A mobility research group wants a one-seat powered wheelchair that drives ahead, sideways and diagonally, and turns on the spot. It will build the chairs itself, for its own driving experiments and those of partner clinics. Riders sit in it for hours in corridors, laboratories and lifts, on hard indoor floors with joints, cable covers and ramps.

The group writes its own control software, so a stop must work whatever that software does. Staff must reach the electronics with the seat in place, push the chair without power, and find a fixed point for instruments at the rear. The rider steers by hand, reclines against a back and headrest, and can fold the foot support away to get in. Charging is off-board.

| Need | Target or limit |
|---|---|
| Volume | 10 a year |
| Rider | 100 kg |
| Chair without rider | at most 80 kg |
| Width | at most 700 mm |
| Length, feet supported, back fully reclined | at most 1,200 mm |
| Seat height | at most 600 mm |
| Back recline | at least 6 degrees |
| Speed ahead | at least 1.2 m/s |
| Drive | 24 V, 800 W rated motor output in all |
| Driving time | 2.5 h |
| Ramp | 1:12, climbed, and held without power |
| Floor | all wheels loaded with one on a 5 mm step |
| Clearance under the body, rider seated | at least 25 mm |
| Static loads, after ISO 7176-8 | armrest 760 N, 15 degrees outward; back 560 N; seat edge 1,000 N; foot support 1,000 N |
| Headrest load | 200 N |
| Stop | drive power cut within 2 s |
| Parts and shop work | about €8,000 a chair |

The designer's answer:

## What the wheels must carry and push

Rider and chair at their limits make 180 kg. The seat's column stands 85 mm ahead of the wheels' middle, on a 530 mm wheelbase. A front wheel therefore carries 80/4 + 100 × 350/530/2 = 53 kg, or 520 N. I size the wheels for 780 N, half as much again, for bumps.

The ramp asks 180 × 9.81 × 0.083 = 147 N. I assume 3% rolling drag, another 53 N.

## Moving sideways within 700 mm

| Choice | Taken | Rejected, and why |
|---|---|---|
| Omnidirectional drive | four Mecanum wheels, one motor each | four steered drive wheels: eight motors and drivers, and they must turn before the chair can go sideways |
| Floor contact | four sprung swing arms | rigid frame: a 5 mm step unloads a wheel, and sideways thrust with it |
| Motor position | along the arm, through a worm gearbox | in line with the axle: a 197 mm motor and an 80 mm gearbox, twice, need 554 mm; 700 mm leaves 525 between the wheels |

The motors along the arms leave the middle free for two 12 V, 20 Ah batteries, lying low. Electronics sit above them on a deck, and the seat above those.

## Wheels without castings

Each wheel is 203 mm across and has twelve rollers at 45 degrees. Ten chairs a year cannot pay for cast wheel bodies within the cost aim. Two laser-cut 4.76 mm star plates with folded tabs hold the rollers instead. The 480 tyres a year do justify a rubber mould.

Peak torque pushes along a roller with 20/0.1015/cos 45° = 279 N. If one tab took it all, 13.1 mm from its fold, its 18 × 4.76 mm section would see 54 MPa. Each roller runs on a hard-anodised sleeve clamped between two tabs, so tightening the axle does not pinch the roller.

## Arms that keep four wheels down

Each arm is two 6.35 mm plates, 78 mm apart, on a 19.05 mm shaft. The wheel runs 102 mm outside the arm's middle, so 780 N twists it by 80 N m. Bushes 73 mm apart take that as 1.1 kN each.

At a loaded front wheel the shock absorber carries 520 × 198/120 = 858 N. Its spring, 79 N/mm with 2 mm of preload, gives 8.9 mm. A bump stop ends the travel at 12.6 mm, which leaves 6 mm at the wheel. With all four arms on their stops, the motors' tails are still about 31 mm off the floor.

## Drive: need against capacity

| At each wheel | Needed | Available |
|---|---|---|
| Climbing 1:12 | 200/4 × 0.1015 = 5.1 N m | 9 N m rated, 20 peak |
| Holding, power off | 147/4 × 0.1015 = 3.7 N m | 0.5 × 32 = 16 N m from the brake |
| Outer shaft bearing, with peak torque's sideways push of 197 N | (780 × 126 + 197 × 101.5)/48 = 2.5 kN | 6203, about 4.7 kN static |
| 17 mm shaft, same loads | 780 N × 78 mm + 197 N × 101.5 mm = 81 N m | steel, bent to 168 MPa, reversed at every turn; its maker must confirm the fatigue strength at shoulder and keyway |

The bought 200 W gearmotor turns at 4,200 rpm. Through 32:1 that is about 130 rpm at the wheel. A lever on each gearbox opens a clutch for pushing.

## Seat on a column, so the electronics stay open

One steel column, 50.8 × 2 mm, and a slim front post carry the seat. The armrest load bends the column's foot by 734 × 0.238 + 197 × 0.54 = 281 N m, or 78 MPa.

One U of 12.7 mm plate forms both armrest posts. At its bolts, 183 N m on a net width of 59 mm gives 115 MPa; 5052-H32 yields near 190. A folded steel bracket joins column, armrests and back. Bare, its wings would see an estimated 255 MPa under the armrest load, and its cheeks a local peak above yield, 355 MPa, at the collar's weld. Thicker sheet is ruled out, as the recline pin and the mast's bolts just span the cheeks. Four 3.42 mm gussets are therefore welded under the wings, two on each side, 13 mm ahead of the collar's middle and 30 mm behind it.

The armrest bar presses on one wing's edge with 1.95 kN and pulls at the other's bolt with 1.22 kN. That bends the cheeks by 1.95 × 38 + 1.22 × 26 = 105 N m. Between collar and bracket floor, 46 mm apart, this makes 2.3 kN, or 2.6 kN with the load's own sideways part, which acts 72 mm above that floor. Half of it comes at each cheek, as the bolted bar ties the wings together. Between two gussets the cheek then bends by 1,300 × 13 × 30/43 = 11.8 N m. If only the collar's 24 mm of height carried it, that would be 252 MPa.

## A back that reclines on one pin

Two 25.4 × 4.8 mm tubes form the mast. The 560 N load bends them by 257 N m at the mouth of their foot, or 94 MPa. They are bonded and bolted there, so no weld sits at that section.

An 8 mm ball lock pin sets 0, 4 or 8 degrees. At 8 degrees it lies 50 mm from the pivot and carries 262/0.05 = 5.2 kN; it is rated at 28 kN in double shear. Elastic cords make the back surface without upholstery tooling.

## Foot support

The plate folds up 90 degrees on two hangers. A load of 1,000 N, 104 mm ahead of the pivot, puts 1,000 × 104/(2 × 24) = 2.2 kN on each stop pin.

## Materials and processes at ten a year

| Pieces | Material | Process and what it asks |
|---|---|---|
| Deck, frames, rails, arm plates, hanger brackets, joystick arm and panel, keys | 6061-T6 | laser; bearing seats bored or reamed |
| Star plates, trays, driver plates, rear panel, seat beam, stringers, armrest bar, footplate | 5052-H32 | laser and fold; reliefs at the corners |
| Column, flange, socket, seat bracket and its gussets | S355 | sawn, turned or laser-cut and folded; welded |
| Hubs, roller cores, hub spacers, pivot sleeves, posts and sockets, headrest guide, calf bar caps | 6061-T6 | turned |
| Shock spacers, roller sleeves | 7075-T6 | turned |
| Pivot shafts; bushes; caps | C45; bronze; brass | turned; turned; laser |
| Seat, mast and frame tubes, headrest stem, top rail, bows, bearers | 6061 | bent, and drilled where needed; welded frames aged to T6 afterwards |
| Mast foot, clamps | 6061-T6 | milled |
| Hangers, calf bar | 6061-T6 | sawn, drilled |
| Wheel drums, hood end walls, armrest sleeves, pod, head rail | PA12 | powder printing, no tooling |
| Hood sides and lid | acrylic | laser; sides bent hot |
| Tyres; armrest pads | rubber; foam | moulded |
| Seat board, foam, cover | plywood, foam, fabric | laminated, cut, glued |
| Cable seals, column collar | foam, rubber | cut from sheet |
| Controller board | FR4 | circuit board |

Gearmotors, shock absorbers, batteries, drivers, switchgear, controls, cords and fasteners are bought.

## Power, leads and stopping

An 80 A fuse sits on each battery, then a 60 A breaker, a contactor and four 20 A fuses. The 9.53 mm deck takes the drivers' heat. Motor leads leave 49 mm from the arm's pivot, so 6 degrees of swing moves them only 5 mm before their clamp on the deck.

The stop button opens a relay's coil circuit. The processor ramps the wheels down in 1 s, because brakes dropped at full speed could pitch the chair on a slope. After about 1.5 s the relay cuts drives and brakes without the processor. If the processor has failed, the brakes do drop at full speed, so the anti-tip rollers called for at the end must catch that pitch too, tested with a dummy down a 1:12 ramp. The same test must be run sideways, where no roller catches the chair. If it tips there, weaker brakes must go in; the ramp asks only 3.7 of their 16 N m.

## Building and servicing it

Build the deck, frames and electronics first, then trays, shafts, arms, rails, shock absorbers and wheels. Hub screws are tightened last, once the rollers have aligned both star plates. The hood follows, then the bench-built seat, armrests, footrest and mast. Batteries go in last.

For service the lid slides 60 mm back off the column, and the hood's sides come out under the seat. A gearmotor slides out of its forks once its wheel and eight screws are off.

## Check against the brief

| Target | Verdict |
|---|---|
| 10 a year | met: only tyres, armrest pads and the laminated seat board need moulds |
| Rider 100 kg | to be tested, with the static loads |
| Mass, 80 kg | estimated at 60 to 70 kg; to be weighed |
| Width, 700 mm | met, 627 mm over the hub screws |
| Length, 1,200 mm | met, about 1,040 mm |
| Seat height, 600 mm | met, 542 mm |
| Sitting for hours | not shown: the seat has 15 mm of foam on a board; the pressure under riders must be measured, and the height limit leaves 58 mm for a thicker cushion |
| Recline, 6 degrees | met, 8 |
| Speed, 1.2 m/s | met, 1.38 m/s at rated speed |
| 24 V, 800 W | met, 4 × 200 W |
| 2.5 h | to be tested: 480 Wh allows 192 W on average, less at this discharge rate; full speed on the level takes about 53 × 1.38/0.65/0.76 = 148 W, and brakes and contactor 33 W, so 2.5 h of it would probably need larger batteries and trays |
| Ramp | met by torque; drag, and the anti-tip rollers' clearance at the ramp's foot, to be tested |
| 5 mm step | met, 6 mm left at a front wheel; 5 mm takes at most 5 × 79 × (120/198)² = 145 N off a wheel, and a rear one carries 363 N |
| Clearance, 25 mm | met, about 31 mm |
| Armrest | to be tested: with its gussets, the seat bracket sees 252 MPa at the collar by the sum, against a yield of 355; a weld's toe can see more than such a sum shows, so the first one is proof-loaded |
| Back, seat edge, foot support | to be tested; the mast sees 94 MPa, where 6061-T6 yields near 240, and the seat edge's load bends the column sideways by 1,000 × 0.15 = 150 N m, less than the armrest's |
| Headrest, 200 N | to be tested; its bow sees 54 MPa, and its slotted stem, fully raised, about 85 MPa from 200 × 0.149 = 30 N m |
| Stop, 2 s | about 1.5 s; to be tested |
| Pushing, service access, instrument point, off-board charging, steering by hand | met: clutch levers, sliding hood, free 22 mm rear post, fused charge socket on the rear panel, three-axis joystick |
| €8,000 | not costed; laser-cut wheels, printed covers and bought drives serve it, but parts and shop hours must be priced before the first order |

One danger can't be left to the user. A rider who stands on the lowered footplate tips the empty chair: 1,000 N × 0.2 m = 200 N m, against 70 × 9.81 × 0.265 = 182 N m. It must be folded for getting in and out, but a rider may forget, so anti-tip rollers that hold a rider at the plate's toe have to go on ahead of the front wheels; they must clear the foot of a 1:12 ramp with the front shock absorbers on their stops, and leave the front battery its way out between them. Their mounting is still to be worked out: it has about 25 mm between the battery's way out and the gearboxes, and must also take the drag when the chair tips while driving sideways. The model that follows doesn't have these rollers, so safety against this tipping is missed, and no chair can be released to a rider without them.

design.py (build123d, millimetres) builds the pieces and their assembly, and ends with product, the parts list, where each made piece names the folder of its shop programs. Its other words: bodies: what moves as one, the first standing still; joins: how the copies of a body hold; joints: a tree, each at 0 in the pose drawn; stops: copies that meet at the end of a range; loops: pins that close a linkage; couples: gears, screws, belts and cables; rolls: how it runs on the floor; springs: their two ends; cables: drawn only; order: each copy with the way it comes from, and how far; show: about six seconds of the product at work; along: threaded on before the wire is fixed; seat: steadied by a rider; carries: the load of its use; yearly: how many are made in a year; spec: the ratings, loads, sizes and flows of such a product; drives: what moves each axis; tools: tool points with their payload. Part 1 of 4:

FILE: design.py
"""Omnidirectional wheelchair: four Mecanum wheels on sprung swing arms, under a corded chair with a reclining mast.
+x is the rear, -y the rider's left, z up; the origin lies on the floor amid the wheels."""
from functools import cache
from math import asin, cos, degrees, radians, sin, sqrt, tan

from build123d import *


# ---- Stock, in inch and gauge sizes
INCH = 25.4
SHEET_S, SHEET_M, SHEET_L = 2.28, 3.04, 3.42
PLATE_S, PLATE_M, PLATE_L, PLATE_XL = 4.76, 6.35, 9.53, 12.7
BEND_R = 4  # the usual inside radius of folded sheet
EDGE_BREAK = 0.3  # the cut edges that a hand meets are tumbled, or chamfered by this much in the program
PITCH = {3: 0.5, 4: 0.7, 5: 0.8, 6: 1, 8: 1.25, 10: 1.5}
CLEAR = {3: 3.4, 4: 4.5, 5: 5.5, 6: 6.6, 8: 9, 10: 11}

# ---- Mecanum wheels
WHEELBASE = 530
TRACK = 534
WHEEL_R = 101.5
ROLLERS, ROLLER_ANGLE = 12, 45
ROLLER_D, ROLLER_END_D, TYRE_L = 30, 23, 72
ROLLER_PITCH_R = WHEEL_R - ROLLER_D / 2
CORE_D, CORE_L, CORE_BORE = INCH / 2, 74, 9.8
ROLLER_BUSH_BORE, ROLLER_BUSH_D, ROLLER_BUSH_L, ROLLER_FLANGE_D, ROLLER_FLANGE = 8, 10, 7.5, 15, 1  # ISO 3547 flanged bush, whose bore is E10 once it is pressed into H7
ROLLER_SLEEVE_D, ROLLER_SLEEVE_BORE, ROLLER_PLAY = INCH * 5 / 16, 5.2, 1
TAB_GAP = (CORE_L + ROLLER_PLAY) / 2 + ROLLER_FLANGE  # from a roller's middle to each tab
TAB_IN, TAB_OUT, TAB_TIP_R, TAB_HOLE = 76, 94, 7, 5.1
TAB_TIP_OUT = 91.5  # the tab's outer edge runs in to here, and stays off the floor when the tyre flattens
STAR_GAP = 36.5  # from the wheel's middle to each star plate
STAR_TOOTH = [(61, -13), (89, -2.5), (TAB_OUT, 8)]  # trailing edge of a tooth
STAR_T, STAR_BEND_R, ROLLER_AXLE_L = PLATE_S, 5, 95  # for 80 kg on one roller
WHEEL_HALF = STAR_GAP + STAR_T
HUB_PCD, HUB_SCREWS, HUB_PILOT = 47.6, 6, 28.5  # the usual six-hole hub face of 203 mm wheels
HUB_FLANGE_D, HUB_FLANGE_T, HUB_KEYED, HUB_RECESS_D = 62, 10, 45, 23
HUB_L = HUB_FLANGE_T + 2 * WHEEL_HALF
DRUM_D, DRUM_WALL, DRUM_PLAY = 136, 2.4, 0.3
HUB_SPACER_D = INCH * 3 / 8
AXLE_D, KEY_W, KEY_L, KEY_TOP = 17, 5, 32, 10.8  # DIN 6885 keyway 5 x 5 for a 17 mm shaft

# ---- Swing arms: u runs along the arm from its pivot, v square to it, both in the arm's middle plane
PIVOT_X, PIVOT_Z, ARM_RISE = 72, 176, 12
ARM_Y, ARM_GAP = 165, 78
ARM_HALF = ARM_GAP / 2 + PLATE_M
ARM_W, ARM_HOLE_D, ARM_HOLES = 45, 18, (48, 85, 122, 170)
AXLE = Vector(WHEELBASE / 2 - PIVOT_X, WHEEL_R - PIVOT_Z).rotate(Axis.Z, -ARM_RISE)
LUG, LUG_R = Vector(195, 34), 14
BUMP = 6  # degrees up from where the shocks are at full length, as under the empty chair
SHAFT_D, SHAFT_END_D = 19.05, 15
SLEEVE_D, SLEEVE_SEAT_D = 38.1, 32
BUSH_D, BUSH_L, BUSH_FLANGE_D, BUSH_FLANGE_T, BUSH_PLAY = 25, 18, 31, 3, 0.3
PRESS, BUSH_PRESS, BUSH_BORE = 0.08, 0.06, SHAFT_D + 0.1  # pressing closes the bore by about 0.04

# ---- Gearmotor; lengths run along the motor from the wheel's axis
MOTOR_D, WORM_OFFSET = 76, 40
CAN_END, BRUSH_END, BRAKE_END, COVER_END, BRUSH_AT = -48, -125, -195, -245, -176
CAN_WALL, MAGNET_T, MAGNET_L, MAGNET_GAP = 4, 6.5, 55, 36  # the steel can carries the magnets' flux
GEARBOX_R, GEARBOX_PILOT = 42, 46
GEARBOX_SCREWS = [(s * u, v) for s in (-1, 1) for u, v in ((33, -8), (28, 52))]
BEARING_Z, GEAR_RATIO = 18, 32
LEVER_V, LEVER_L, LEVER_W, LEVER_TURN, LEVER_STOP_R, LEVER_STOP_D = 12, 45, 10, 45, 20, 5  # freewheel lever on the gearbox's outer end

# ---- Shock absorbers
TOWER = Vector(96, 294)
TOWER_W, TOWER_HOLE_D, TOWER_HOLES = 32, 14, ((88, 222), (91, 249))
EYE_D, EYE_W, EYE_PLAY, EYE_SPACER_D = 12, 24, 0.2, INCH * 5 / 8
SPRING_D, SPRING_WIRE, SPRING_TURNS, SPRING_TOP, SPRING_FOOT = 40, 6.8, 7.5, 42, 22
SHOCK_STROKE, SHOCK_BODY_L, SHOCK_ROD_D, BUMP_STOP_D = 38, 104, 10, 22


def lug_at(swing):
    """The shock's lower eye in the side view, with the rear arm swung up by so many degrees."""
    return Vector(PIVOT_X, PIVOT_Z) + LUG.rotate(Axis.Z, ARM_RISE + swing)


SHOCK_L = (lug_at(0) - TOWER).length
SHOCK_IN = SHOCK_L - (lug_at(BUMP) - TOWER).length
BUMP_STOP_L = SHOCK_L - SPRING_FOOT - SHOCK_BODY_L - SHOCK_IN

# ---- Chassis
SIDE_GAP = ARM_HALF + BUSH_FLANGE_T + BUSH_PLAY
RAIL_Y = ARM_Y + SIDE_GAP  # inner face of the side rails
DECK_HALF = ARM_Y - SIDE_GAP - PLATE_M
RAIL_H, CAP_W = 48, 50
FRAME_L, FRAME_TOP = 300, 215
DECK_Z = 198
DECK_TOP = DECK_Z + PLATE_L
DECK_SHOULDER, DECK_END, DECK_NOSE = 205, 268, 40
FRAME_SCREWS = (-135, -105, 0, 105, 135)
CABLE_HOLES, CABLE_HOLE_D = [(-165, -82), (165, -82)], 25
BATTERY = Vector(167, 181, 77)  # 12 V 20 Ah block, lying on its side
BATTERY_X, TRAY_Z, TRAY_TOP, TRAY_LIP = 102, 66, 176, 16
TRAY_SCREWS, TRAY_SCREW_Z = (36, 132), 164
POLES, POLE_Z = (-72, 72), TRAY_Z + SHEET_S + BATTERY.Z - 16
POLE_X, POLE_H, BATTERY_FUSE_L = BATTERY_X + BATTERY.X / 2 - 2, 8, 22
LINK_D, LINK_CLIP_X, LINK_CLIP_T, LINK_CLIP_SCREW = 6, 130, 2, 11  # the lead between the batteries hangs under the deck
STRAP_W, STRAP_T = 38, 1.5
BUFFER, BUFFER_AT = Vector(20, 20, 17.2), (68, 45)
POST_X, POST_D, POST_SOCKET_D, POST_SOCKET_H, POST_BORE_D, POST_BORE = 242, INCH * 7 / 8, 38.1, 118, 22.5, 80
REAR_POST_TOP, POST_SCREW_DOWN = 395, 15
POST_BOLT_UP = 45  # cross bolt, above the post's foot
COLUMN_X, COLUMN_D, COLUMN_WALL, COLUMN_TOP = -85, 50.8, 2, 434
COLUMN_FLANGE, COLUMN_SCREWS = 84, 64
HOOD_FRONT, HOOD_NOSE, HOOD_REAR, HOOD_HALF, HOOD_TOP, HOOD_T, HOOD_R = -134, -120, 102, 97, 328, 3, 18
HOOD_SLOPE = (285, 303)  # between these heights the front leans back to the nose
WALL_T, WALL_RIM, WALL_PLAY, WALL_HOLE, WALL_SCREW_Y = 2.4, 6, 0.5, 12, 85  # the end walls that close the hood
WALL_X, WALL_SCREW_X = {-1: HOOD_FRONT + WALL_PLAY, 1: HOOD_REAR - WALL_PLAY}, {-1: -106, 1: 88}  # front and rear
SEAL_T, SEAL_HALF, SEAL_TOP, COLLAR_D, COLLAR_T = 4, 86, {-1: HOOD_SLOPE[0], 1: 310}, 96, 3
DRIVER_Y, DRIVER_PLATE_L, DRIVER_X, DRIVER_Z, DRIVER_SCREWS = 47, 176, 42, 270, 72
DRIVER_FOOT, DRIVER_FEET, DRIVER_FLANGE = 19, (-70, 70), 28
HOOD_SCREWS, HOOD_LIP_Y, HOOD_LID_HALF = (35, 65), 58, 75  # the hood comes off in three parts, past the seat column
CLIP_AT, CLIP_RISE, CLIP_BORE, CLIP_SCREW = (162, 103), 30, 11.2, 15
BOARD, BOARD_R, BOARD_X, BOARD_HOLES, STANDOFF_H = Vector(124, 84, 1.6), 3, 28, (116, 76), 10
BOARD_PLUGS = {"J1": (-52, -14), "J2": (-52, 14), "J3": (-38, -35), "J4": (38, -35), "J5": (38, 35), "J6": (-38, 35), "J7": (-12, -35), "J8": (12, -35), "J9": (12, 35), "J10": (-12, 35),
               "J11": (55, -12), "J12": (55, 17), "J13": (55, 6)}
PANEL_X, PANEL_HALF, PANEL_TOP, UPRIGHT_W, UPRIGHT_HOLES = 185, 73, 396, 34, (245, 280, 315, 350)
PANEL_FOOT, PANEL_SCREWS = 22, (-40, 40)
BREAKER_AT, BREAKER_SCREWS, SOCKET_AT, SOCKET_D = (-36, 285), 66, (40, 300), 24  # y and z
CONTACTOR_AT, CONTACTOR_SCREWS, CONTACTOR_H, CONTACTOR_STUDS = (128, 8), 62, 58, 24
FUSES_AT, FUSES_SCREWS, FUSES_L, FUSES_H, FUSES_STUDS = (-166, 0), 112, 40, 36, 84
FUSE_COVER, FUSE_BEAD_L, FUSE_BEAD_Z = Vector(26, 62, 15), 20, 2
BREAKER_DEPTH, BREAKER_STUDS, STUD_H, LUG_RISE = 34, 44, 12, 6  # M6 studs, and the height of the cable on them
CONTACTOR_LUG_Z, FUSES_LUG_Z = DECK_TOP + CONTACTOR_H + LUG_RISE, DECK_TOP + FUSES_H + LUG_RISE
# Where each lead passes the front and the rear wall: y, z and its diameter
ENTRIES = {
    -1: {**{(name, s): (s * y, z, d) for name, y, z, d in (("motor", 73, 224, 7), ("brake", 70, 244, 4), ("front driver", 42, 224, 7), ("rear driver", 28, 224, 7)) for s in (-1, 1)},
         "drive": (FUSES_STUDS / 2, FUSES_LUG_Z, 6), "feed": (-44, 238, 6), "controller": (-30, 238, 4), "charge": (30, 238, 4), "J2": (30, 264, 4), "J11": (30, 278, 4)},
    1: {**{(name, s): (s * y, z, d) for name, y, z, d in (("motor", 73, 224, 7), ("brake", 35, 246, 4)) for s in (-1, 1)},
        "drive": (CONTACTOR_AT[1] + CONTACTOR_STUDS / 2, CONTACTOR_LUG_Z, 6), "feed": (-41, CONTACTOR_LUG_Z, 6), "charge": (*SOCKET_AT, 4), "inhibit": (26, SOCKET_AT[1], 3), "coil": (17, 246, 3)}}

# ---- Seat
SEAT_Y, SEAT_Z, SEAT_TUBE_D, SEAT_TUBE_WALL = 215, 527, INCH * 9 / 8, 3.2
SEAT_REAR, SEAT_KNEE, SEAT_R, SEAT_DIP, SEAT_NOSE = 62, -285, 110, 48, 28
SEAT_PATH = [SEAT_REAR - SEAT_KNEE, (SEAT_DIP, SEAT_R), SEAT_NOSE]
BEARER_X, BEARER_W, BEARER_T, BEARER_R, BEARER_TOP = (-272, 22), 31.75, PLATE_XL, 30, 466
BEARER_Z = BEARER_TOP - BEARER_T
BEARER_LEG = SEAT_Z - SEAT_TUBE_D / 2 - (BEARER_Z + BEARER_T / 2) - BEARER_R
BEARER_PATH = [BEARER_LEG, (90, BEARER_R), 2 * (SEAT_Y - BEARER_R), (90, BEARER_R), BEARER_LEG]
BEAM_HALF, BEAM_TOP, BEAM_REAR = 52, 517, 36
STRINGER_Y, STRINGER_FLANGE, STRINGER_DIP = 158, 32, 30  # its web's inner face, its flange, and how far its nose follows the knee roll
PAD_HALF, PAD_REAR, PAD_BOARD, PAD_FOAM, PAD_CLOTH, PAD_DIP, PAD_NOSE, PAD_WRAP = 199, 58, 9, 15, 1, 45, 24, 20
PAD_R = SEAT_R - (SEAT_Z - BEAM_TOP)
PAD_SCREW_X, PAD_SCREW_Y = (-235, -125, -15), 178
PAD_SCREWS = [(x, s * PAD_SCREW_Y) for x in PAD_SCREW_X for s in (-1, 1)]
BRACKET_T, BRACKET_Z, BRACKET_GAP, BRACKET_WING, BRACKET_SCREW_Y = SHEET_L, 380, 76.9, 78, 66
BRACKET_FRONT, BRACKET_FLOOR, BRACKET_FLANGE, BRACKET_REAR = -152, (-135, -8), (-105, 70), 98
SEAT_SOCKET_D, SEAT_SPIGOT_D, SEAT_SOCKET_Z, SEAT_SOCKET_H, SEAT_SCREW_Z = 60, 57, 374, 66, 400
SEAT_COLLAR_D, SEAT_COLLAR_H = 76.2, 24  # welded to both cheeks
GUSSET_X = (-98, -55)  # under the bracket's wings, ahead of the collar's weld and behind it
COLUMN_BOLT_Z = 424  # through cheeks, collar and column, so that the chair can be lifted by its seat

# ---- Armrests and joystick
BAR_X, BAR_W, BAR_T, BAR_R, BAR_LEAN, BAR_TOP = -67, 40, PLATE_XL, 25.4, 18, 690
BAR_ROOT_W, BAR_TAPER = 68, (80, 200)  # wider under the seat, where it bends most
BAR_SCREW_Z, ARM_KEY_W, ARM_KEY_T = (604, 670), 26, PLATE_M
BAR_Y = SEAT_Y + SEAT_TUBE_D / 2 + 2 + BAR_T / 2
BAR_KNEE = BEARER_TOP + BAR_R + 4  # the legs lean forward from here
BAR_TOP_X = BAR_X - (BAR_TOP - BAR_KNEE) * tan(radians(BAR_LEAN))
SLEEVE_FOOT, TEE_Z, TEE_T, TEE_X, TEE_L, TEE_W, SLEEVE_THICK = 567, 735, 12, -172, 168, 44, 24
ARM_PAD_ROWS = [(-118, 26, 7), (-108, 48, 13), (-80, 64, 22), (-35, 70, 28), (15, 70, 30), (65, 66, 26), (105, 52, 18), (118, 30, 10)]  # x, width, height
POD_X, POD_L, POD_W, POD_H, POD_WALL, POD_SCREWS, POD_CABLE_Z = -356, 120, 112, 64, 2.4, (106, 98), -50
JOYSTICK_AT, JOYSTICK_HOLE, JOYSTICK_KEY = (-338, -27), 36, 4
STOP_AT, STOP_HOLE = (-328, 33), 22.3  # 22 mm control hole, beside the stick
SPEED_AT, GAUGE_AT, POWER_AT = ((-392, y) for y in (-32, 0, 32))
SPEED_HOLE, SPEED_PEG, SPEED_PEG_HOLE, POWER_HOLE = 7.3, 8.5, 3.4, 16.2
POD_ARM_W, POD_ARM_TOP, POD_ARM_SCREWS = 30, 714, (-282, -250)

# ---- Mast: its upper leg carries the back; in that leg's frame x is rearward and z runs up the leg
MAST_KNEE = Vector(230, 0, 800)
MAST_LEAN, MAST_LOW_LEAN, MAST_FOOT_RISE = 14, 10, 17
MAST_Y, TUBE_D, MAST_WALL, MAST_R = 20, 25.4, 4.8, 76  # spacing and wall
MAST_UP, MAST_LOW, MAST_OUT = 290, 321, 253  # the three legs, corner to corner
UPPER = Pos(MAST_KNEE) * Rot(0, MAST_LEAN, 0)
LOWER = Pos(MAST_KNEE) * Rot(0, -MAST_LOW_LEAN, 0)
FOOT = Pos((LOWER * Pos(0, 0, -MAST_LOW)).position) * Rot(0, -MAST_FOOT_RISE, 0) * Pos(-MAST_OUT, 0, 0)
HEEL_BEND, KNEE_BEND = 90 + MAST_LOW_LEAN - MAST_FOOT_RISE, MAST_LEAN + MAST_LOW_LEAN
HEEL_CUT, KNEE_CUT = (MAST_R * tan(radians(a / 2)) for a in (HEEL_BEND, KNEE_BEND))
MAST_PATH = [MAST_OUT - HEEL_CUT, (HEEL_BEND, MAST_R), MAST_LOW - HEEL_CUT - KNEE_CUT, (KNEE_BEND, MAST_R, 180), MAST_UP - KNEE_CUT]
MAST_FOOT_L, MAST_FOOT_W, MAST_FOOT_H, MAST_SOCKET, MAST_PIVOT, MAST_STOP, RECLINE = 105, 76.2, 38.1, 58, 41, 11, 8
MAST_BOLT_HOLE, MAST_TUBE_HOLE, MAST_SOCKET_D = 10.2, 10.5, 25.5
INDEX = {0: 78, RECLINE / 2: 64, RECLINE: 50}  # each setting of the back, and how far its pair of pin holes lies from the pivot
PIN_D, PIN_HOLE, PIN_GRIP, PIN_NOSE = 8, 8.1, 85, 8
CLAMP_L, CLAMP_H, CLAMP_T, CLAMP_GAP, CLAMP_SCREWS = 104, 50.8, INCH * 7 / 8, 1, 84
BOW_T, HEAD_BOW_T, BOW_W, BOW_R = INCH * 3 / 8, INCH / 4, 31.75, 36
BOW_BACK = CLAMP_GAP / 2 + CLAMP_T + BOW_T / 2  # from the mast's axis to the middle of a bow
BACK_Y, FRAME_WALL, CORD_D = 195, 2.2, 8  # width and wall
HOOK_D, HOOK_R, HOOK_TOE, CORD_HOLE, FERRULE_D, FERRULE_L = 3, 2.5, 6.5, 4, 9.5, 14
LUMBAR_Z, LUMBAR_OUT, LUMBAR_TURN, LUMBAR_R, FRAME_END = -89, 173, 38, 100, 38
LUMBAR_PATH = [FRAME_END, (2 * LUMBAR_TURN, LUMBAR_R), FRAME_END]
LUMBAR_CORDS = (22, 47, 72, 136, 161, 186)  # along the tube
BACK_OUT, BACK_BOWS, BACK_STRAIGHT, BACK_TURN = 96, (65, 215), 262, 28
BACK_PATH = [BACK_STRAIGHT, (BACK_TURN, LUMBAR_R), FRAME_END]  # from the top down
BACK_CORDS = (44, 102, 126, 150, 174, 198, 252, 276, 300, 324)
RAIL_D, RAIL_WALL, RAIL_IN, RAIL_R, RAIL_TURN, RAIL_REACH, RAIL_SCREW = INCH * 13 / 16, 4, 30, 46, 64, 31, 16
TOP_RAIL_PATH = [RAIL_IN + 2, (RAIL_TURN, RAIL_R), RAIL_REACH, (90, RAIL_R, 90), 2 * (BACK_Y - RAIL_R), (90, RAIL_R), RAIL_REACH, (RAIL_TURN, RAIL_R, -90), RAIL_IN + 2]
GUIDE_D, GUIDE_BORE, GUIDE_Z, GUIDE_L, GUIDE_FLOOR, KNOB_Z = INCH * 11 / 8, 19.5, 246, 96, 10, 320
GUIDE_X = sqrt(((GUIDE_D + TUBE_D) / 2) ** 2 - MAST_Y**2)  # it lies in the hollow between the mast tubes
STEM_D, STEM_WALL, STEM_TURN, HEAD_LIFT = 19.05, 2.5, 50, 45
DOG_D, DOG_L, STEM_SLOT = 5.5, 4, 5.8  # ISO 4028 dog point of the knob's M8 stud
STEM_FLAT, STEM_FLAT_W = STEM_D / 2 - 1, 12.7  # the stud's shoulder clamps on this flat
STEM_PATH = [98, (STEM_TURN, 60), 56]
HEAD_Y, HEAD_OUT, HEAD_Z, HEAD_TURN, HEAD_R, HEAD_BOW_DEPTH = 125, 105, 446, 32, 95, 72
HEAD_PATH = [FRAME_END, (2 * HEAD_TURN, HEAD_R), FRAME_END]
HEAD_CORDS = (22, 46, 70, 94, 160)
HEAD_RAIL_D, HEAD_RAIL_BORE, HEAD_RAIL_R, HEAD_RAIL_IN = 22, 16, 18, 12
HEAD_RAIL_PATH = [2, (90, HEAD_RAIL_R), 2 * (HEAD_Y - HEAD_RAIL_R), (90, HEAD_RAIL_R), 2]

# ---- Footrest, folded: its frame has the origin on the footplate's pivot and z up the hangers
STEP = Pos(-362, 0, 160) * Rot(0, 6, 0)  # the lowered plate's heel clears the front gearboxes at full bump
HANGER_W, HANGER_Y, HANGER_UP, HANGER_DOWN, HANGER_SCREWS = 19.05, 130, 262, 34, (205, 248)  # spacing and screws
STEP_T, STEP_OUT, STEP_L, STEP_HEEL, STEP_PIN, STEP_WASHER = SHEET_L, 40, 200, 36, 24, 1.6
STEP_LIP, STEP_HOLE, DISC_SPRING_H = 20, 7.5, 0.8  # the disc springs are 1.05 high when free
STEP_HALF = HANGER_Y + HANGER_W / 2 + STEP_WASHER
CALF_BAR, CALF_BAR_D, CALF_CAP_D, HANGER_TOP_SCREWS = (-384, 412), 19.05, 50.8, (-8.5, 8.5)

CORNERS = {"front left": (-1, -1), "rear left": (1, -1), "rear right": (1, 1), "front right": (-1, 1)}
ON = (Align.CENTER, Align.CENTER, Align.MIN)
UNDER = (Align.CENTER, Align.CENTER, Align.MAX)


# ---- Modelling helpers
def at(point, way=(0, 0, 1)):
    """A place whose z points that way."""
    return Plane(Vector(point), z_dir=Vector(way)).location


def outline(*corners):
    """A face through corners (x, y) or (x, y, radius)."""
    face = Face(Wire.make_polygon([Vector(*c[:2]) for c in corners]))
    for x, y, r in (c for c in corners if len(c) == 3):
        face = face.fillet_2d(r, [face.vertices().sort_by_distance((x, y, 0))[0]])
    return face if face.normal_at().Z > 0 else -face


def folded(line, t, r=BEND_R):
    """The section of a folded sheet: it lies to the left of the line, with inside radius r."""
    points = [Vector(*p) for p in line]
    ways = [(b - a).normalized() for a, b in zip(points, points[1:])]
    right, left = [], []
    for k, p in enumerate(points):
        a, b = ways[max(k - 1, 0)], ways[min(k, len(ways) - 1)]
        q = p + (a + b).rotate(Axis.Z, 90) * (t / (1 + a.dot(b)))
        turn = a.cross(b).Z
        radii = [(r + t,), (r,)] if turn > 1e-6 else [(r,), (r + t,)] if turn < -1e-6 else [(), ()]
        right.append((p.X, p.Y, *radii[0]))
        left.append((q.X, q.Y, *radii[1]))
    return outline(*right, *left[::-1])


def turned(*profile):
    """A solid of revolution about z through corners (radius, z)."""
    return Solid.revolve(Plane.XZ * outline(*profile), 360, Axis.Z)


def run(path):
    """The centre line of a bent bar and the place of its far end. It starts along +z and bends toward +x.
    A number is a straight; (angle, radius) a bend; (angle, radius, turn) a bend after turning the bar."""
    place, edges = Location(), []
    for step in path:
        if isinstance(step, tuple):
            angle, r, turn = (*step, 0)[:3]
            place *= Rot(0, 0, turn)
            spots = [place * Pos(r, 0, 0) * Rot(0, angle * k / 2, 0) * Pos(-r, 0, 0) for k in range(3)]
            edges.append(Edge.make_three_point_arc(*(s.position for s in spots)))
        else:
            spots = [place, place * Pos(0, 0, step)]
            edges.append(Edge.make_line(*(s.position for s in spots)))
        place = spots[-1]
    return Wire(edges), place


def along(path, distances):
    return [run(path)[0].position_at(s, position_mode=PositionMode.LENGTH) for s in distances]


def arc_slot(centre, r, start, sweep, w):
    """A slot along an arc, counter-clockwise from the angle start."""
    spot = lambda radius, share, ahead=0: Vector(centre) + Vector(radius, ahead).rotate(Axis.Z, start + share * sweep)
    outer, inner = ([spot(r + s * w / 2, share) for share in (0, 0.5, 1)] for s in (1, -1))
    arcs = [outer, (outer[2], spot(r, 1, w / 2), inner[2]), inner[::-1], (inner[0], spot(r, 0, -w / 2), outer[0])]
    return Face(Wire([Edge.make_three_point_arc(*arc) for arc in arcs]))


def ring(d, wall):
    return Face(Wire.make_circle(d / 2), [Wire.make_circle(d / 2 - wall)])


def tap_hole(d, depth):
    """A blind tapped hole down from z = 0; the tap drill goes three pitches further."""
    core, floor = (d - PITCH[d]) / 2, depth + 3 * PITCH[d]
    return turned((0, 0), (d / 2, 0), (d / 2, -depth), (core, -depth), (core, -floor), (0, -floor - 0.6 * core))


def sunk_hole(d, depth):
    """A clearance hole down from z = 0 for an ISO 10642 head."""
    head, r = 1.12 * d, CLEAR[d] / 2
    return turned((0, 0), (head, 0), (r, r - head), (r, -depth), (0, -depth))


# ---- Standard parts
KEY = {3: 2.5, 4: 3, 5: 4, 6: 5, 8: 6, 10: 8}
CAP_HEAD = {3: 5.5, 4: 7, 5: 8.5, 6: 10, 8: 13, 10: 16}
BUTTON_HEAD = {3: (5.7, 1.65, 2), 4: (7.6, 2.2, 2.5), 5: (9.5, 2.75, 3), 6: (10.5, 3.3, 4), 8: (14, 4.4, 5)}
LOCKNUT = {5: (8, 4.7, 6.2), 6: (10, 5.2, 7), 8: (13, 6.8, 9.2), 10: (16, 8.4, 11.4)}
CLINCH_HOLE = 6.4


@cache
def screw(kind, d, length):
    """ISO 4762 "cap", ISO 7380 "button", ISO 10642 "sunk", ISO 4026 "set" or pan-head "tapping" screw."""
    if kind == "cap":
        r, top, key = CAP_HEAD[d] / 2, d, KEY[d]
        head = [(r, 0), (r, 0.9 * d), (r - 0.1 * d, d)]
    elif kind == "button":
        r, top, key = BUTTON_HEAD[d][0] / 2, *BUTTON_HEAD[d][1:]
        head = [(r, 0), (r, 0.2 * top), (0.78 * r, 0.68 * top), (0.5 * r, top)]
    elif kind == "tapping":
        top, key = 0.7 * d, 0.5 * d
        head = [(0.95 * d, 0), (0.95 * d, 0.4 * d), (0.65 * d, top)]
    else:
        top, key = 0, BUTTON_HEAD[d][2] if kind == "sunk" else d / 2
        head = [(1.12 * d, 0)] if kind == "sunk" else []
    neck = -0.62 * d if kind == "sunk" else 0
    with BuildPart() as part:
        add(turned((0, -length), (0.4 * d, -length), (d / 2, 0.1 * d - length), (d / 2, neck), *head, (0, top)))
        with BuildSketch(Plane.XY.offset(top)):
            RegularPolygon(key / 2, 6, major_radius=False)
        extrude(amount=-0.4 * d, mode=Mode.SUBTRACT)
    return part.part


@cache
def locknut(d):
    across, nut_h, height = LOCKNUT[d]
    with BuildPart() as part:
        with BuildSketch():
            RegularPolygon(across / 2, 6, major_radius=False)
        extrude(amount=nut_h)
        Cylinder(0.46 * across, height, align=ON)
        Hole(d / 2)
    return part.part


@cache
def washer(bore, d, t):
    with BuildPart() as part:
        Cylinder(d / 2, t, align=ON)
        Hole(bore / 2)
    return part.part


def make_clinch_nut():
    """M5; its shank is pressed into a 6.4 hole, down from z = 0."""
    with BuildPart() as part:
        add(turned((2.5, -0.9), (CLINCH_HOLE / 2, -0.9), (CLINCH_HOLE / 2, 0), (4.35, 0), (4.35, 2), (2.5, 2)))
    return part.part


def make_disc_spring():
    """DIN 2093 B 16, as it is when free."""
    with BuildPart() as part:
        add(turned((8, 0), (8, 0.6), (4.1, 1.05), (4.1, 0.45)))
    return part.part


@cache
def panel_nut(d, across, t):
    with BuildPart() as part:
        with BuildSketch():
            RegularPolygon(across / 2, 6, major_radius=False)
        extrude(amount=t)
        Hole(d / 2)
    return part.part


@cache
def tube_plug(d, wall):
    """The bore squeezes its three soft ribs by 0.6."""
    bore = d / 2 - wall
    ribs = [p for z in (-1.5, -5.5, -9.5) for p in ((bore - 1.2, z), (bore + 0.6, z), (bore + 0.6, z - 1.5), (bore - 1.2, z - 2.5))]
    with BuildPart() as part:
        add(turned((0, 0), (0, 6), (d / 2, 6, 4), (d / 2, 0), (bore - 1.2, 0), *ribs, (bore - 3.2, -12), (bore - 3.2, 0)))
    return part.part


# ---- Mecanum wheel: z is its axle
@cache
def make_star_plate_right():
    """Its inner face lies on z = 0; the twelve tabs are folded down, square to the rollers."""
    lean = radians(ROLLER_ANGLE)
    fold = (TAB_GAP - STAR_GAP * sin(lean)) / cos(lean)
    reach = (STAR_GAP - TAB_GAP * sin(lean)) / cos(lean)  # from the fold to the axle bolt
    root = fold - 5
    tooth = [*STAR_TOOTH, (TAB_OUT, root), (TAB_IN - 4, root)]
    tab_plane = Plane((0, fold, 0), x_dir=(1, 0, 0), z_dir=(0, cos(lean), sin(lean)))
    with BuildPart() as tab:
        extrude(Plane.YZ.offset(TAB_IN) * folded([(root, 0), (fold, 0), (fold + 4 * sin(lean), -4 * cos(lean))], STAR_T, STAR_BEND_R), TAB_OUT - TAB_IN, dir=(1, 0, 0))
        with BuildSketch(tab_plane):
            add(outline((TAB_IN, 4), (TAB_OUT, 4), (TAB_TIP_OUT, reach + TAB_TIP_R, 5), (ROLLER_PITCH_R - TAB_TIP_R + 1, reach + TAB_TIP_R, 5)))
            with Locations((ROLLER_PITCH_R, reach)):
                Circle(TAB_HOLE / 2, mode=Mode.SUBTRACT)
        extrude(amount=STAR_T)
    with BuildPart() as part:
        with BuildSketch():
            add(outline(*(tuple(Vector(*p).rotate(Axis.Z, 360 * k / ROLLERS))[:2] for k in range(ROLLERS) for p in tooth)))
            Circle(HUB_PILOT / 2 + 0.1, mode=Mode.SUBTRACT)
            with PolarLocations(HUB_PCD / 2, HUB_SCREWS):
                Circle(CLEAR[5] / 2, mode=Mode.SUBTRACT)
        extrude(amount=STAR_T)
        with PolarLocations(0, ROLLERS):
            add(tab.part)
    return part.part


def make_star_plate_left():
    return mirror(make_star_plate_right(), Plane.XZ)


def make_wheel_drum():
    """It closes the wheel behind the rollers, and holds the hub spacers while the screws go in; it is too short to be clamped."""
    with BuildPart() as part:
        with BuildSketch():
            add(ring(DRUM_D, DRUM_WALL))
            Circle(HUB_PILOT / 2 + 3.5)
            with PolarLocations(DRUM_D / 4, HUB_SCREWS):
                Rectangle(DRUM_D / 2 - DRUM_WALL, DRUM_WALL)
            with PolarLocations(HUB_PCD / 2, HUB_SCREWS):
                Circle(7.5)
                Circle(HUB_SPACER_D / 2 + 0.25, mode=Mode.SUBTRACT)
            Circle(HUB_PILOT / 2 + 0.25, mode=Mode.SUBTRACT)
        extrude(amount=STAR_GAP - DRUM_PLAY, both=True)
    return part.part


def make_hub_spacer():
    """Each hub screw clamps both star plates on one."""
    with BuildPart() as part:
        Cylinder(HUB_SPACER_D / 2, 2 * STAR_GAP)
        Hole(CLEAR[5] / 2)
    return part.part


def make_wheel_hub():
    pilot, flange = HUB_PILOT / 2 - 0.05, HUB_FLANGE_D / 2
    with BuildPart() as part:
        add(turned((AXLE_D / 2 + 0.5, 0), (flange - 0.5, 0), (flange, 0.5), (flange, HUB_FLANGE_T), (pilot, HUB_FLANGE_T), (pilot, HUB_L - 0.5), (pilot - 0.5, HUB_L),
                   (HUB_RECESS_D / 2, HUB_L), (HUB_RECESS_D / 2, HUB_KEYED), (AXLE_D / 2, HUB_KEYED), (AXLE_D / 2, 0.5)))
        Box(KEY_TOP, KEY_W, HUB_KEYED, align=(Align.MIN, Align.CENTER, Align.MIN), mode=Mode.SUBTRACT)
        with PolarLocations(HUB_PCD / 2, HUB_SCREWS):
            Cylinder(5 / 2, HUB_FLANGE_T, align=ON, mode=Mode.SUBTRACT)
    return part.part


def make_roller_tyre():
    """The barrel's arc keeps the wheel's outline round."""
    # Rubber of 80 Shore A
    with BuildPart() as part:
        with BuildSketch(Plane.XZ):
            with BuildLine():
                arc = ThreePointArc((ROLLER_END_D / 2, -TYRE_L / 2), (ROLLER_D / 2, 0), (ROLLER_END_D / 2, TYRE_L / 2))
                Polyline(arc @ 1, (CORE_D / 2, TYRE_L / 2), (CORE_D / 2, -TYRE_L / 2), arc @ 0)
            make_face()
        revolve(axis=Axis.Z)
    return part.part


def make_roller_core():
    with BuildPart() as part:
        Cylinder(CORE_D / 2, CORE_L)
        Hole(CORE_BORE / 2)
        with Locations(at((0, 0, CORE_L / 2)), at((0, 0, -CORE_L / 2), (0, 0, -1))):
            Cylinder(ROLLER_BUSH_D / 2, ROLLER_BUSH_L, align=UNDER, mode=Mode.SUBTRACT)
    return part.part


def make_roller_bush():
    bore, r, flange, foot = ROLLER_BUSH_BORE / 2, ROLLER_BUSH_D / 2, ROLLER_FLANGE_D / 2, ROLLER_FLANGE - ROLLER_BUSH_L
    with BuildPart() as part:
        add(turned((bore, ROLLER_FLANGE), (flange, ROLLER_FLANGE), (flange, 0), (r, 0), (r, foot + 0.5), (r - 0.3, foot), (bore, foot)))
    return part.part


def make_roller_sleeve():
    """The axle bolt clamps it between two tabs, at 4 N m, and the roller turns on it."""
    r, bore = ROLLER_SLEEVE_D / 2, ROLLER_SLEEVE_BORE / 2
    end = [(r, TAB_GAP - 0.3), (r - 0.3, TAB_GAP), (bore, TAB_GAP)]
    with BuildPart() as part:
        add(turned(*end, *((x, -z) for x, z in end[::-1])))
    return part.part


# ---- Swing arm
def make_arm_plate():
    """The gearbox's pilot bears on the round end of a fork, and slides out of it once the screws are out."""
    half, u, v, fork = ARM_W / 2, AXLE.X, AXLE.Y, GEARBOX_PILOT + 0.2
    with BuildPart() as part:
        with BuildSketch() as sketch:
            add(outline((0, half), (0, -half), (u - GEARBOX_R, -half, 12), (u - GEARBOX_R, v), (u + GEARBOX_R, v), (u + GEARBOX_R, LUG.Y + LUG_R, LUG_R + 5),
                        (LUG.X - LUG_R, LUG.Y + LUG_R, LUG_R), (LUG.X - 3 * LUG_R, half, 20)))
            Circle(half)
            with Locations(AXLE):
                Circle(GEARBOX_R)
                with Locations((0, -GEARBOX_R / 2)):
                    SlotCenterToCenter(GEARBOX_R, fork, rotation=90, mode=Mode.SUBTRACT)
            fillet(sketch.vertices().sort_by(Axis.Y)[:2], 3)
            with Locations(*(AXLE + Vector(p) for p in GEARBOX_SCREWS)):
                Circle(CLEAR[6] / 2, mode=Mode.SUBTRACT)
            Circle(SLEEVE_SEAT_D / 2, mode=Mode.SUBTRACT)
            with Locations(*((x, 0) for x in ARM_HOLES)):
                Circle(ARM_HOLE_D / 2, mode=Mode.SUBTRACT)
            with Locations(LUG):
                Circle(8.2 / 2, mode=Mode.SUBTRACT)
        extrude(amount=PLATE_M)
    return part.part


def make_pivot_sleeve():
    seat = (SLEEVE_SEAT_D + PRESS) / 2
    end = [(SLEEVE_D / 2, ARM_GAP / 2), (seat, ARM_GAP / 2), (seat, ARM_HALF - 0.5), (seat - 0.5, ARM_HALF), (BUSH_D / 2 + 0.5, ARM_HALF), (BUSH_D / 2, ARM_HALF - 0.5)]
    with BuildPart() as part:
        add(turned(*end, *((r, -z) for r, z in end[::-1])))
    return part.part


def make_pivot_bush():
    r, bore = (BUSH_D + BUSH_PRESS) / 2, BUSH_BORE / 2
    with BuildPart() as part:
        add(turned((bore, -BUSH_FLANGE_T), (BUSH_FLANGE_D / 2, -BUSH_FLANGE_T), (BUSH_FLANGE_D / 2, 0), (r, 0), (r, BUSH_L - 0.5), (r - 0.5, BUSH_L), (bore, BUSH_L)))
    return part.part


def eye_spacer(span):
    """Two of them meet inside a shock's eye, which turns on their spigots."""
    neck, r = (EYE_W + EYE_PLAY) / 2, EYE_D / 2 - 0.03
    with BuildPart() as part:
        add(turned((4.1, 0), (r - 0.5, 0), (r, 0.5), (r, neck), (EYE_SPACER_D / 2, neck), (EYE_SPACER_D / 2, span), (4.1, span)))
    return part.part


def make_tower_spacer():
    return eye_spacer(SIDE_GAP)


def make_lug_spacer():
    return eye_spacer(ARM_GAP / 2)


# ---- Shock absorber, a bought unit: z runs from the tower's eye to the arm's
PISTON_Z = 70


def shock_eye(z):
    return Pos(0, 0, z) * Rot(90, 0, 0)


def make_shock_body():
    gland, floor = SHOCK_ROD_D / 2 + 0.05, PISTON_Z - 5 - SHOCK_STROKE
    with BuildPart() as part:
        add(turned((0, 8), (8, 8), (13, 16), (13, SPRING_TOP - 8), (21, SPRING_TOP - 8), (21, SPRING_TOP), (13, SPRING_TOP), (13, SHOCK_BODY_L), (gland, SHOCK_BODY_L),
                   (gland, PISTON_Z + 5), (10, PISTON_Z + 5), (10, floor), (0, floor)))
        with Locations(shock_eye(0)):
            Cylinder(11, EYE_W)
            Cylinder(EYE_D / 2, 2 * EYE_W, mode=Mode.SUBTRACT)
    return part.part


def make_bump_stop():
    """It sits on the rod, above the spring's lower seat, and ends the stroke well before the motor's tail nears the floor."""
    r, bore = BUMP_STOP_D / 2, SHOCK_ROD_D / 2
    with BuildPart() as part:
        add(turned((bore, 0), (r - 2, 0), (r, 6), (r, BUMP_STOP_L), (bore, BUMP_STOP_L)))
    return part.part


def make_shock_rod():
    seat, r = SHOCK_L - SPRING_FOOT, SHOCK_ROD_D / 2
    with BuildPart() as part:
        add(turned((0, PISTON_Z - 5), (9.95, PISTON_Z - 5), (9.95, PISTON_Z + 5), (r, PISTON_Z + 5), (r, seat), (21, seat), (21, seat + 4), (8, seat + 9), (8, SHOCK_L - 7), (0, SHOCK_L - 7)))
        with Locations(shock_eye(SHOCK_L)):
            Cylinder(11, EYE_W)
            Cylinder(EYE_D / 2, 2 * EYE_W, mode=Mode.SUBTRACT)
    return part.part


def make_shock_spring():
    rise = SHOCK_L - SPRING_FOOT - SPRING_TOP - SPRING_WIRE
    coil = Edge.make_helix(rise / SPRING_TURNS, rise, (SPRING_D - SPRING_WIRE) / 2, center=(0, 0, SPRING_WIRE / 2))
    with BuildPart() as part:
        with BuildSketch(Plane(coil @ 0, z_dir=coil % 0)):
            Circle(SPRING_WIRE / 2)
        sweep(path=coil, is_frenet=True)
    return part.part


# ---- Wheelchair gearmotor, a bought unit
WORM = Pos(0, WORM_OFFSET, 0) * Rot(0, 90, 0)  # z along the motor, in the gearbox's frame
AXLE_COLLAR = TRACK / 2 - ARM_Y - WHEEL_HALF - HUB_FLANGE_T  # the hub seats here
AXLE_END = AXLE_COLLAR + HUB_KEYED - 1
KEY_Z = AXLE_COLLAR + HUB_KEYED / 2
MOTOR_R = MOTOR_D / 2
LEVER = Plane((GEARBOX_R, LEVER_V, 0), x_dir=(0, 0, -1), z_dir=(1, 0, 0)).location  # z along the lever's spindle, y up


def make_gearbox_case():
    top, stop = WORM_OFFSET + 26, LEVER_TURN / 2 + degrees(asin((LEVER_W + LEVER_STOP_D) / 2 / LEVER_STOP_R))
    with BuildPart() as part:
        with BuildSketch():
            Circle(GEARBOX_R)
            add(outline((-GEARBOX_R, 0), (GEARBOX_R, 0), (GEARBOX_R, top, 10), (-GEARBOX_R, top)))
        extrude(amount=ARM_GAP / 2, both=True)
        Cylinder(GEARBOX_PILOT / 2 - 0.03, ARM_GAP + 10)
        add(WORM * turned((0, CAN_END), (MOTOR_R, CAN_END), (MOTOR_R, CAN_END + 10), (0, CAN_END + 10)))
        Cylinder(31, 2 * BEARING_Z - 6, mode=Mode.SUBTRACT)  # oil room
        Cylinder(20, ARM_GAP + 10, mode=Mode.SUBTRACT)  # seats of the 6203 bearings
        add(WORM * turned((0, CAN_END), (11, CAN_END), (11, CAN_END + 7), (14, CAN_END + 7), (14, 28), (4.05, 28), (4.05, 38), (0, 38)), mode=Mode.SUBTRACT)
        with Locations(*(at((u, v, s * ARM_GAP / 2), (0, 0, s)) for u, v in GEARBOX_SCREWS for s in (1, -1))):
            Cylinder(3, 13, align=UNDER, mode=Mode.SUBTRACT)
        with Locations(LEVER):
            Cylinder(4.05, 8.2, align=UNDER, mode=Mode.SUBTRACT)
            with Locations(*(Vector(0, LEVER_STOP_R).rotate(Axis.Z, s * stop) for s in (1, -1))):
                Cylinder(LEVER_STOP_D / 2, 9, align=ON)
    return part.part


def make_freewheel_lever():
    """Thrown inward, it draws the dog clutch out of the worm wheel, so that the chair can be pushed; a detent holds it at each end."""
    with BuildPart() as part:
        add(turned((0, -8), (4, -8), (4, 0), (9, 0), (9, 10, 1.5), (0, 10)))
        with BuildSketch(Plane.XY.offset(4)):
            with Locations((0, LEVER_L / 2)):
                SlotCenterToCenter(LEVER_L, LEVER_W, rotation=90)
        extrude(amount=5)
        with Locations((0, LEVER_L, 4)):
            Cylinder(7, 14, align=ON)
    return part.part


def make_output_shaft():
    """With its bronze worm wheel, whose teeth aren't drawn, and the sleeve that the seal runs on."""
    r, wheel = AXLE_D / 2 - 0.01, WORM_OFFSET - 11.5
    with BuildPart() as part:
        add(turned((0, -BEARING_Z - 12), (r, -BEARING_Z - 12), (r, -BEARING_Z), (11, -BEARING_Z), (11, -9), (wheel, -9), (wheel, 9), (11, 9), (11, BEARING_Z), (r, BEARING_Z),
                   (r, BEARING_Z + 12), (11, BEARING_Z + 12), (11, AXLE_COLLAR), (r, AXLE_COLLAR), (r, AXLE_END - 0.8), (r - 0.8, AXLE_END), (3, AXLE_END), (3, AXLE_END - 18), (0, AXLE_END - 18)))
        with BuildSketch(Plane.YZ.offset(AXLE_D / 2 - 3)):
            with Locations((0, KEY_Z)):
                SlotOverall(KEY_L, KEY_W, rotation=90)
        extrude(amount=KEY_W, mode=Mode.SUBTRACT)
    return part.part


def make_wheel_key():
    with BuildPart() as part:
        with BuildSketch(Plane.YZ):
            SlotOverall(KEY_L, KEY_W, rotation=90)
        extrude(amount=KEY_W)
    return part.part


def make_gearbox_cap():
    with BuildPart() as part:
        add(turned((0, 5), (18, 5), (18, 0), (20, 0), (20, 7), (0, 7)))
    return part.part


def make_motor_can():
    with BuildPart() as part:
        add(turned((MOTOR_R - CAN_WALL, BRUSH_END), (MOTOR_R, BRUSH_END), (MOTOR_R, CAN_END), (MOTOR_R - CAN_WALL, CAN_END)))
        with BuildSketch(Plane.XY.offset(BRUSH_END + 8)):  # two ferrite magnets
            add(ring(MOTOR_D - 2 * CAN_WALL, MAGNET_T))
            Rectangle(MOTOR_D, MAGNET_GAP, mode=Mode.SUBTRACT)
        extrude(amount=MAGNET_L)
    return part.part


def make_brush_housing():
    with BuildPart() as part:
        add(turned((11, BRAKE_END), (MOTOR_R, BRAKE_END), (MOTOR_R, BRUSH_END), (MOTOR_R - 3, BRUSH_END), (MOTOR_R - 3, BRAKE_END + 7), (11, BRAKE_END + 7)))
        with Locations(Pos(0, 0, BRUSH_AT) * Rot(0, 90, 0)):
            Cylinder(7, MOTOR_D, mode=Mode.SUBTRACT)
        with Locations(at((0, MOTOR_R, BRUSH_END - 14), (0, 1, 0))):  # cable outlet
            Cylinder(6, 12, mode=Mode.SUBTRACT)
    return part.part


def make_motor_brush():
    """Carbon brush in its holder, under a screw cap."""
    with BuildPart() as part:
        add(turned((0, 12.1), (4, 12.1), (4, 16), (7, 16), (7, MOTOR_R), (9, MOTOR_R), (9, MOTOR_R + 3), (0, MOTOR_R + 3)))
        with Locations((0, 0, MOTOR_R + 3)):
            Box(2, 12, 3, mode=Mode.SUBTRACT)
    return part.part


def make_motor_armature():
    """Shaft, commutator, wound core and worm."""
    r = 3.97
    with BuildPart() as part:
        add(turned((0, COVER_END + 12), (r, COVER_END + 12), (r, BRAKE_END - 9), (22, BRAKE_END - 9), (22, BRAKE_END - 5), (r, BRAKE_END - 5), (r, BRAKE_END + 7.2), (12, BRAKE_END + 7.2),
                   (12, BRUSH_AT + 12), (6, BRUSH_AT + 12), (6, BRUSH_END - 14), (20, BRUSH_END - 10), (23, BRUSH_END + 8), (27, BRUSH_END + 8), (27, CAN_END - 14), (20, CAN_END - 4),
                   (6, CAN_END - 4), (6, CAN_END - 0.2), (r, CAN_END - 0.2), (r, -24), (11, -20), (11, 20), (r, 24), (r, 36), (0, 36)))
    return part.part


def make_motor_brake():
    """Coil, springs and pressure plate round the disc on the armature."""
    with BuildPart() as part:
        add(turned((6, BRAKE_END), (28, BRAKE_END), (28, BRAKE_END - 29), (6, BRAKE_END - 29), (6, BRAKE_END - 9.2), (23, BRAKE_END - 9.2), (23, BRAKE_END - 4.8), (6, BRAKE_END - 4.8)))
    return part.part


def make_motor_encoder():
    with BuildPart() as part:
        add(turned((4.5, BRAKE_END - 29), (18, BRAKE_END - 29), (18, COVER_END + 7), (0, COVER_END + 7), (0, COVER_END + 11), (4.5, COVER_END + 11)))
    return part.part


def make_brake_cover():
    with BuildPart() as part:
        add(turned((MOTOR_R - 2.5, BRAKE_END), (MOTOR_R - 0.5, BRAKE_END), (MOTOR_R - 1.5, COVER_END, 7), (0, COVER_END), (0, COVER_END + 2), (MOTOR_R - 3.5, COVER_END + 2, 5)))
    return part.part


# ---- Chassis; the side plates are drawn in x and z
def towers():
    """Both shock towers of a side plate, leaning outward."""
    with BuildSketch() as sketch:
        foot = Vector(TOWER_HOLES[0][0] - 5, PIVOT_Z)
        with Locations((foot + TOWER) / 2):
            SlotCenterToCenter((TOWER - foot).length, TOWER_W, rotation=Vector(1, 0).get_angle(TOWER - foot))
        mirror(about=Plane.YZ)
    return sketch.sketch


def side_plate(bar, shaft_hole):
    with BuildSketch() as sketch:
        add(bar)
        add(towers())
        for s in (1, -1):
            with Locations((s * PIVOT_X, PIVOT_Z)):
                Circle(shaft_hole / 2, mode=Mode.SUBTRACT)
            with Locations((s * TOWER.X, TOWER.Y)):
                Circle(8.2 / 2, mode=Mode.SUBTRACT)
            with Locations(*((s * x, z) for x, z in TOWER_HOLES)):
                Circle(TOWER_HOLE_D / 2, mode=Mode.SUBTRACT)
    return sketch.sketch


def make_side_rail():
    x, low, high = PIVOT_X + CAP_W / 2 + 4, PIVOT_Z - RAIL_H / 2, PIVOT_Z + RAIL_H / 2
    with BuildPart() as part:
        extrude(side_plate(outline((-x, low, 8), (x, low, 8), (x, high), (-x, high)), SHAFT_END_D), PLATE_M)
    return part.part


def make_inner_frame():
    x, low = FRAME_L / 2, PIVOT_Z - RAIL_H / 2
    with BuildPart() as part:
        extrude(side_plate(outline((-x, low, 8), (x, low, 8), (x, FRAME_TOP, 8), (-x, FRAME_TOP, 8)), SHAFT_D + 0.05), PLATE_M)
        with Locations(*((x, DECK_Z + PLATE_L / 2, PLATE_M) for x in FRAME_SCREWS), *((s * x, TRAY_SCREW_Z, PLATE_M) for x in TRAY_SCREWS for s in (1, -1))):
            add(sunk_hole(5, PLATE_M), mode=Mode.SUBTRACT)
    return part.part


SHAFT_HALF = RAIL_Y + PLATE_M - 0.5


def make_pivot_shaft():
    r = SHAFT_END_D / 2 - 0.03
    end = [(SHAFT_D / 2, RAIL_Y - 0.5), (SHAFT_D / 2 - 0.5, RAIL_Y), (r, RAIL_Y), (r, SHAFT_HALF - 0.5), (r - 0.5, SHAFT_HALF), (0, SHAFT_HALF)]
    with BuildPart() as part:
        add(turned(*end, *((x, -z) for x, z in end[::-1])))
        with Locations(at((0, 0, SHAFT_HALF)), at((0, 0, -SHAFT_HALF), (0, 0, -1))):
            add(tap_hole(8, 19), mode=Mode.SUBTRACT)
    return part.part


def make_pivot_cap():
    with BuildPart() as part:
        with BuildSketch():
            RectangleRounded(CAP_W, RAIL_H, 6)
            Circle(CLEAR[8] / 2, mode=Mode.SUBTRACT)
        extrude(amount=SHEET_M)
    return part.part


def grid(x, y, dx, dy):
    return [(x + i * dx / 2, y + j * dy / 2) for i in ((-1, 1) if dx else (0,)) for j in ((-1, 1) if dy else (0,))]


COLUMN_HOLES = grid(COLUMN_X, 0, COLUMN_SCREWS, COLUMN_SCREWS)
STANDOFF_HOLES = grid(BOARD_X, 0, *BOARD_HOLES)
DRIVER_PLATE_HOLES = [(x, s * (DRIVER_Y + DRIVER_FOOT)) for s in (-1, 1) for x in DRIVER_FEET]
PANEL_HOLES = [(PANEL_X + PANEL_FOOT, y) for y in PANEL_SCREWS]
CLIP_HOLES = grid(0, 0, 2 * (CLIP_AT[0] + CLIP_SCREW), 2 * CLIP_AT[1])
CONTACTOR_HOLES, FUSES_HOLES = grid(*CONTACTOR_AT, 0, CONTACTOR_SCREWS), grid(*FUSES_AT, 0, FUSES_SCREWS)

WALL_HOLES = [p for x in WALL_SCREW_X.values() for p in grid(x, 0, 0, 2 * WALL_SCREW_Y)]
LINK_CLIP_HOLES = grid(0, POLES[1] + LINK_CLIP_SCREW, 2 * LINK_CLIP_X, 0)
DECK_SCREWS = DRIVER_PLATE_HOLES + PANEL_HOLES + CONTACTOR_HOLES + FUSES_HOLES + CLIP_HOLES + WALL_HOLES


def make_deck():
    """It is the hood's floor, and takes the drivers' heat."""
    side = [(-DECK_END, DECK_NOSE, 20), (-DECK_SHOULDER, DECK_HALF, 20), (DECK_SHOULDER, DECK_HALF, 20), (DECK_END, DECK_NOSE, 20)]
    with BuildPart() as part:
        with BuildSketch():
            add(outline(*side, *((x, -y, r) for x, y, r in side[::-1])))
            with Locations(*CABLE_HOLES):
                Circle(CABLE_HOLE_D / 2, mode=Mode.SUBTRACT)
            with Locations((-POST_X, 0), (POST_X, 0)):
                Circle(CLEAR[10] / 2, mode=Mode.SUBTRACT)
            for d, holes in ((6, COLUMN_HOLES), (3, STANDOFF_HOLES), (5, DECK_SCREWS + LINK_CLIP_HOLES)):
                with Locations(*holes):
                    Circle(d / 2, mode=Mode.SUBTRACT)
        extrude(amount=PLATE_L)
        with Locations(*(at((x, s * DECK_HALF, PLATE_L / 2), (0, s, 0)) for x in FRAME_SCREWS for s in (1, -1))):
            add(tap_hole(5, 12), mode=Mode.SUBTRACT)
    return part.part


def make_cable_bush():
    r = CABLE_HOLE_D / 2
    with BuildPart() as part:
        add(turned((r - 1.3, 2, 1), (r + 2.5, 2), (r + 2.5, 0), (r - 0.1, 0), (r - 0.1, -PLATE_L - 0.2), (r + 0.4, -PLATE_L - 0.2), (r - 0.5, -PLATE_L - 3), (r - 1.3, -PLATE_L - 3)))
    return part.part


def make_battery_tray():
    """For the rear battery; the origin lies under the battery's middle."""
    high, lip, leg = TRAY_TOP - TRAY_Z, BATTERY.X / 2 + BEND_R + SHEET_S, BATTERY.X / 2 - 2
    with BuildPart() as part:
        extrude(Plane.YZ * folded([(-DECK_HALF, high), (-DECK_HALF, 0), (DECK_HALF, 0), (DECK_HALF, high)], SHEET_S), leg, both=True)
        extrude(Plane.XZ * folded([(-lip, TRAY_LIP), (-lip, 0), (lip, 0), (lip, TRAY_LIP)], SHEET_S), 45, both=True)
        with BuildSketch(Plane.XZ):
            with Locations((PIVOT_X - BATTERY_X, high)):
                Circle(SHAFT_D / 2 + 3)
            with Locations(*((x - BATTERY_X, TRAY_SCREW_Z - TRAY_Z) for x in TRAY_SCREWS)):
                Circle(CLINCH_HOLE / 2)
            with Locations((0, high / 2 - 2)):
                RectangleRounded(110, 50, 15)
        extrude(amount=DECK_HALF, both=True, mode=Mode.SUBTRACT)
        with BuildSketch():
            with GridLocations(0, BATTERY.Y + STRAP_T, 1, 2):
                SlotOverall(STRAP_W + 6, 4)
        extrude(amount=SHEET_S, mode=Mode.SUBTRACT)
    return part.part


def make_battery():
    with BuildPart() as part:
        Box(*BATTERY, align=ON)
        fillet(part.edges().filter_by(Axis.X), 3)
        for y in POLES:  # M5 terminals in the sunk corners of the lid
            with Locations((BATTERY.X / 2, y, BATTERY.Z - 16)):
                Box(20, 26, 24, mode=Mode.SUBTRACT)
            with Locations(at((POLE_X - BATTERY_X, y, BATTERY.Z - 16), (1, 0, 0))):
                Cylinder(6, POLE_H, align=UNDER)
                Cylinder(5 / 2, POLE_H, align=UNDER, mode=Mode.SUBTRACT)
    return part.part


def make_terminal_boot():
    with BuildPart() as part:
        add(turned((5.8, 0), (8, 0), (8, 10, 1.5), (3.1, 10), (3.1, 8), (5.8, 8)))
    return part.part


def make_battery_fuse():
    """It screws into the plus pole, whose face lies on z = 0, and its skirt covers the pole."""
    with BuildPart() as part:
        add(turned((0, 1 - POLE_H), (2.5, 1 - POLE_H), (2.5, 0), (6.3, 0), (6.3, 0.5 - POLE_H), (10, 0.5 - POLE_H), (10, BATTERY_FUSE_L - 6), (6, BATTERY_FUSE_L), (0, BATTERY_FUSE_L)))
    return part.part


def make_link_clip():
    """A P-clip; its screw stands on the z axis."""
    r = LINK_D / 2
    with BuildPart() as part:
        with BuildSketch(Plane.YZ):
            add(outline((-6, 0), (LINK_CLIP_SCREW, 0), (LINK_CLIP_SCREW, LINK_CLIP_T), (-6, LINK_CLIP_T)))
            with Locations((LINK_CLIP_SCREW, r + 1.5)):
                Circle(r + 1.4)
                Circle(r, mode=Mode.SUBTRACT)
        extrude(amount=5, both=True)
        Cylinder(CLEAR[5] / 2, 3 * LINK_CLIP_T, mode=Mode.SUBTRACT)
    return part.part


def make_battery_buffer():
    with BuildPart() as part:
        with BuildSketch():
            RectangleRounded(BUFFER.X, BUFFER.Y, 3)
        extrude(amount=BUFFER.Z, taper=8)
    return part.part


def make_battery_strap():
    with BuildPart() as part:
        with BuildSketch(Plane.YZ):
            with Locations((0, (BATTERY.Z + SHEET_S) / 2)):
                RectangleRounded(BATTERY.Y + 2 * STRAP_T, BATTERY.Z + SHEET_S + 2 * STRAP_T, STRAP_T + 0.1)
                Rectangle(BATTERY.Y, BATTERY.Z + SHEET_S, mode=Mode.SUBTRACT)
        extrude(amount=STRAP_W / 2, both=True)
    return part.part
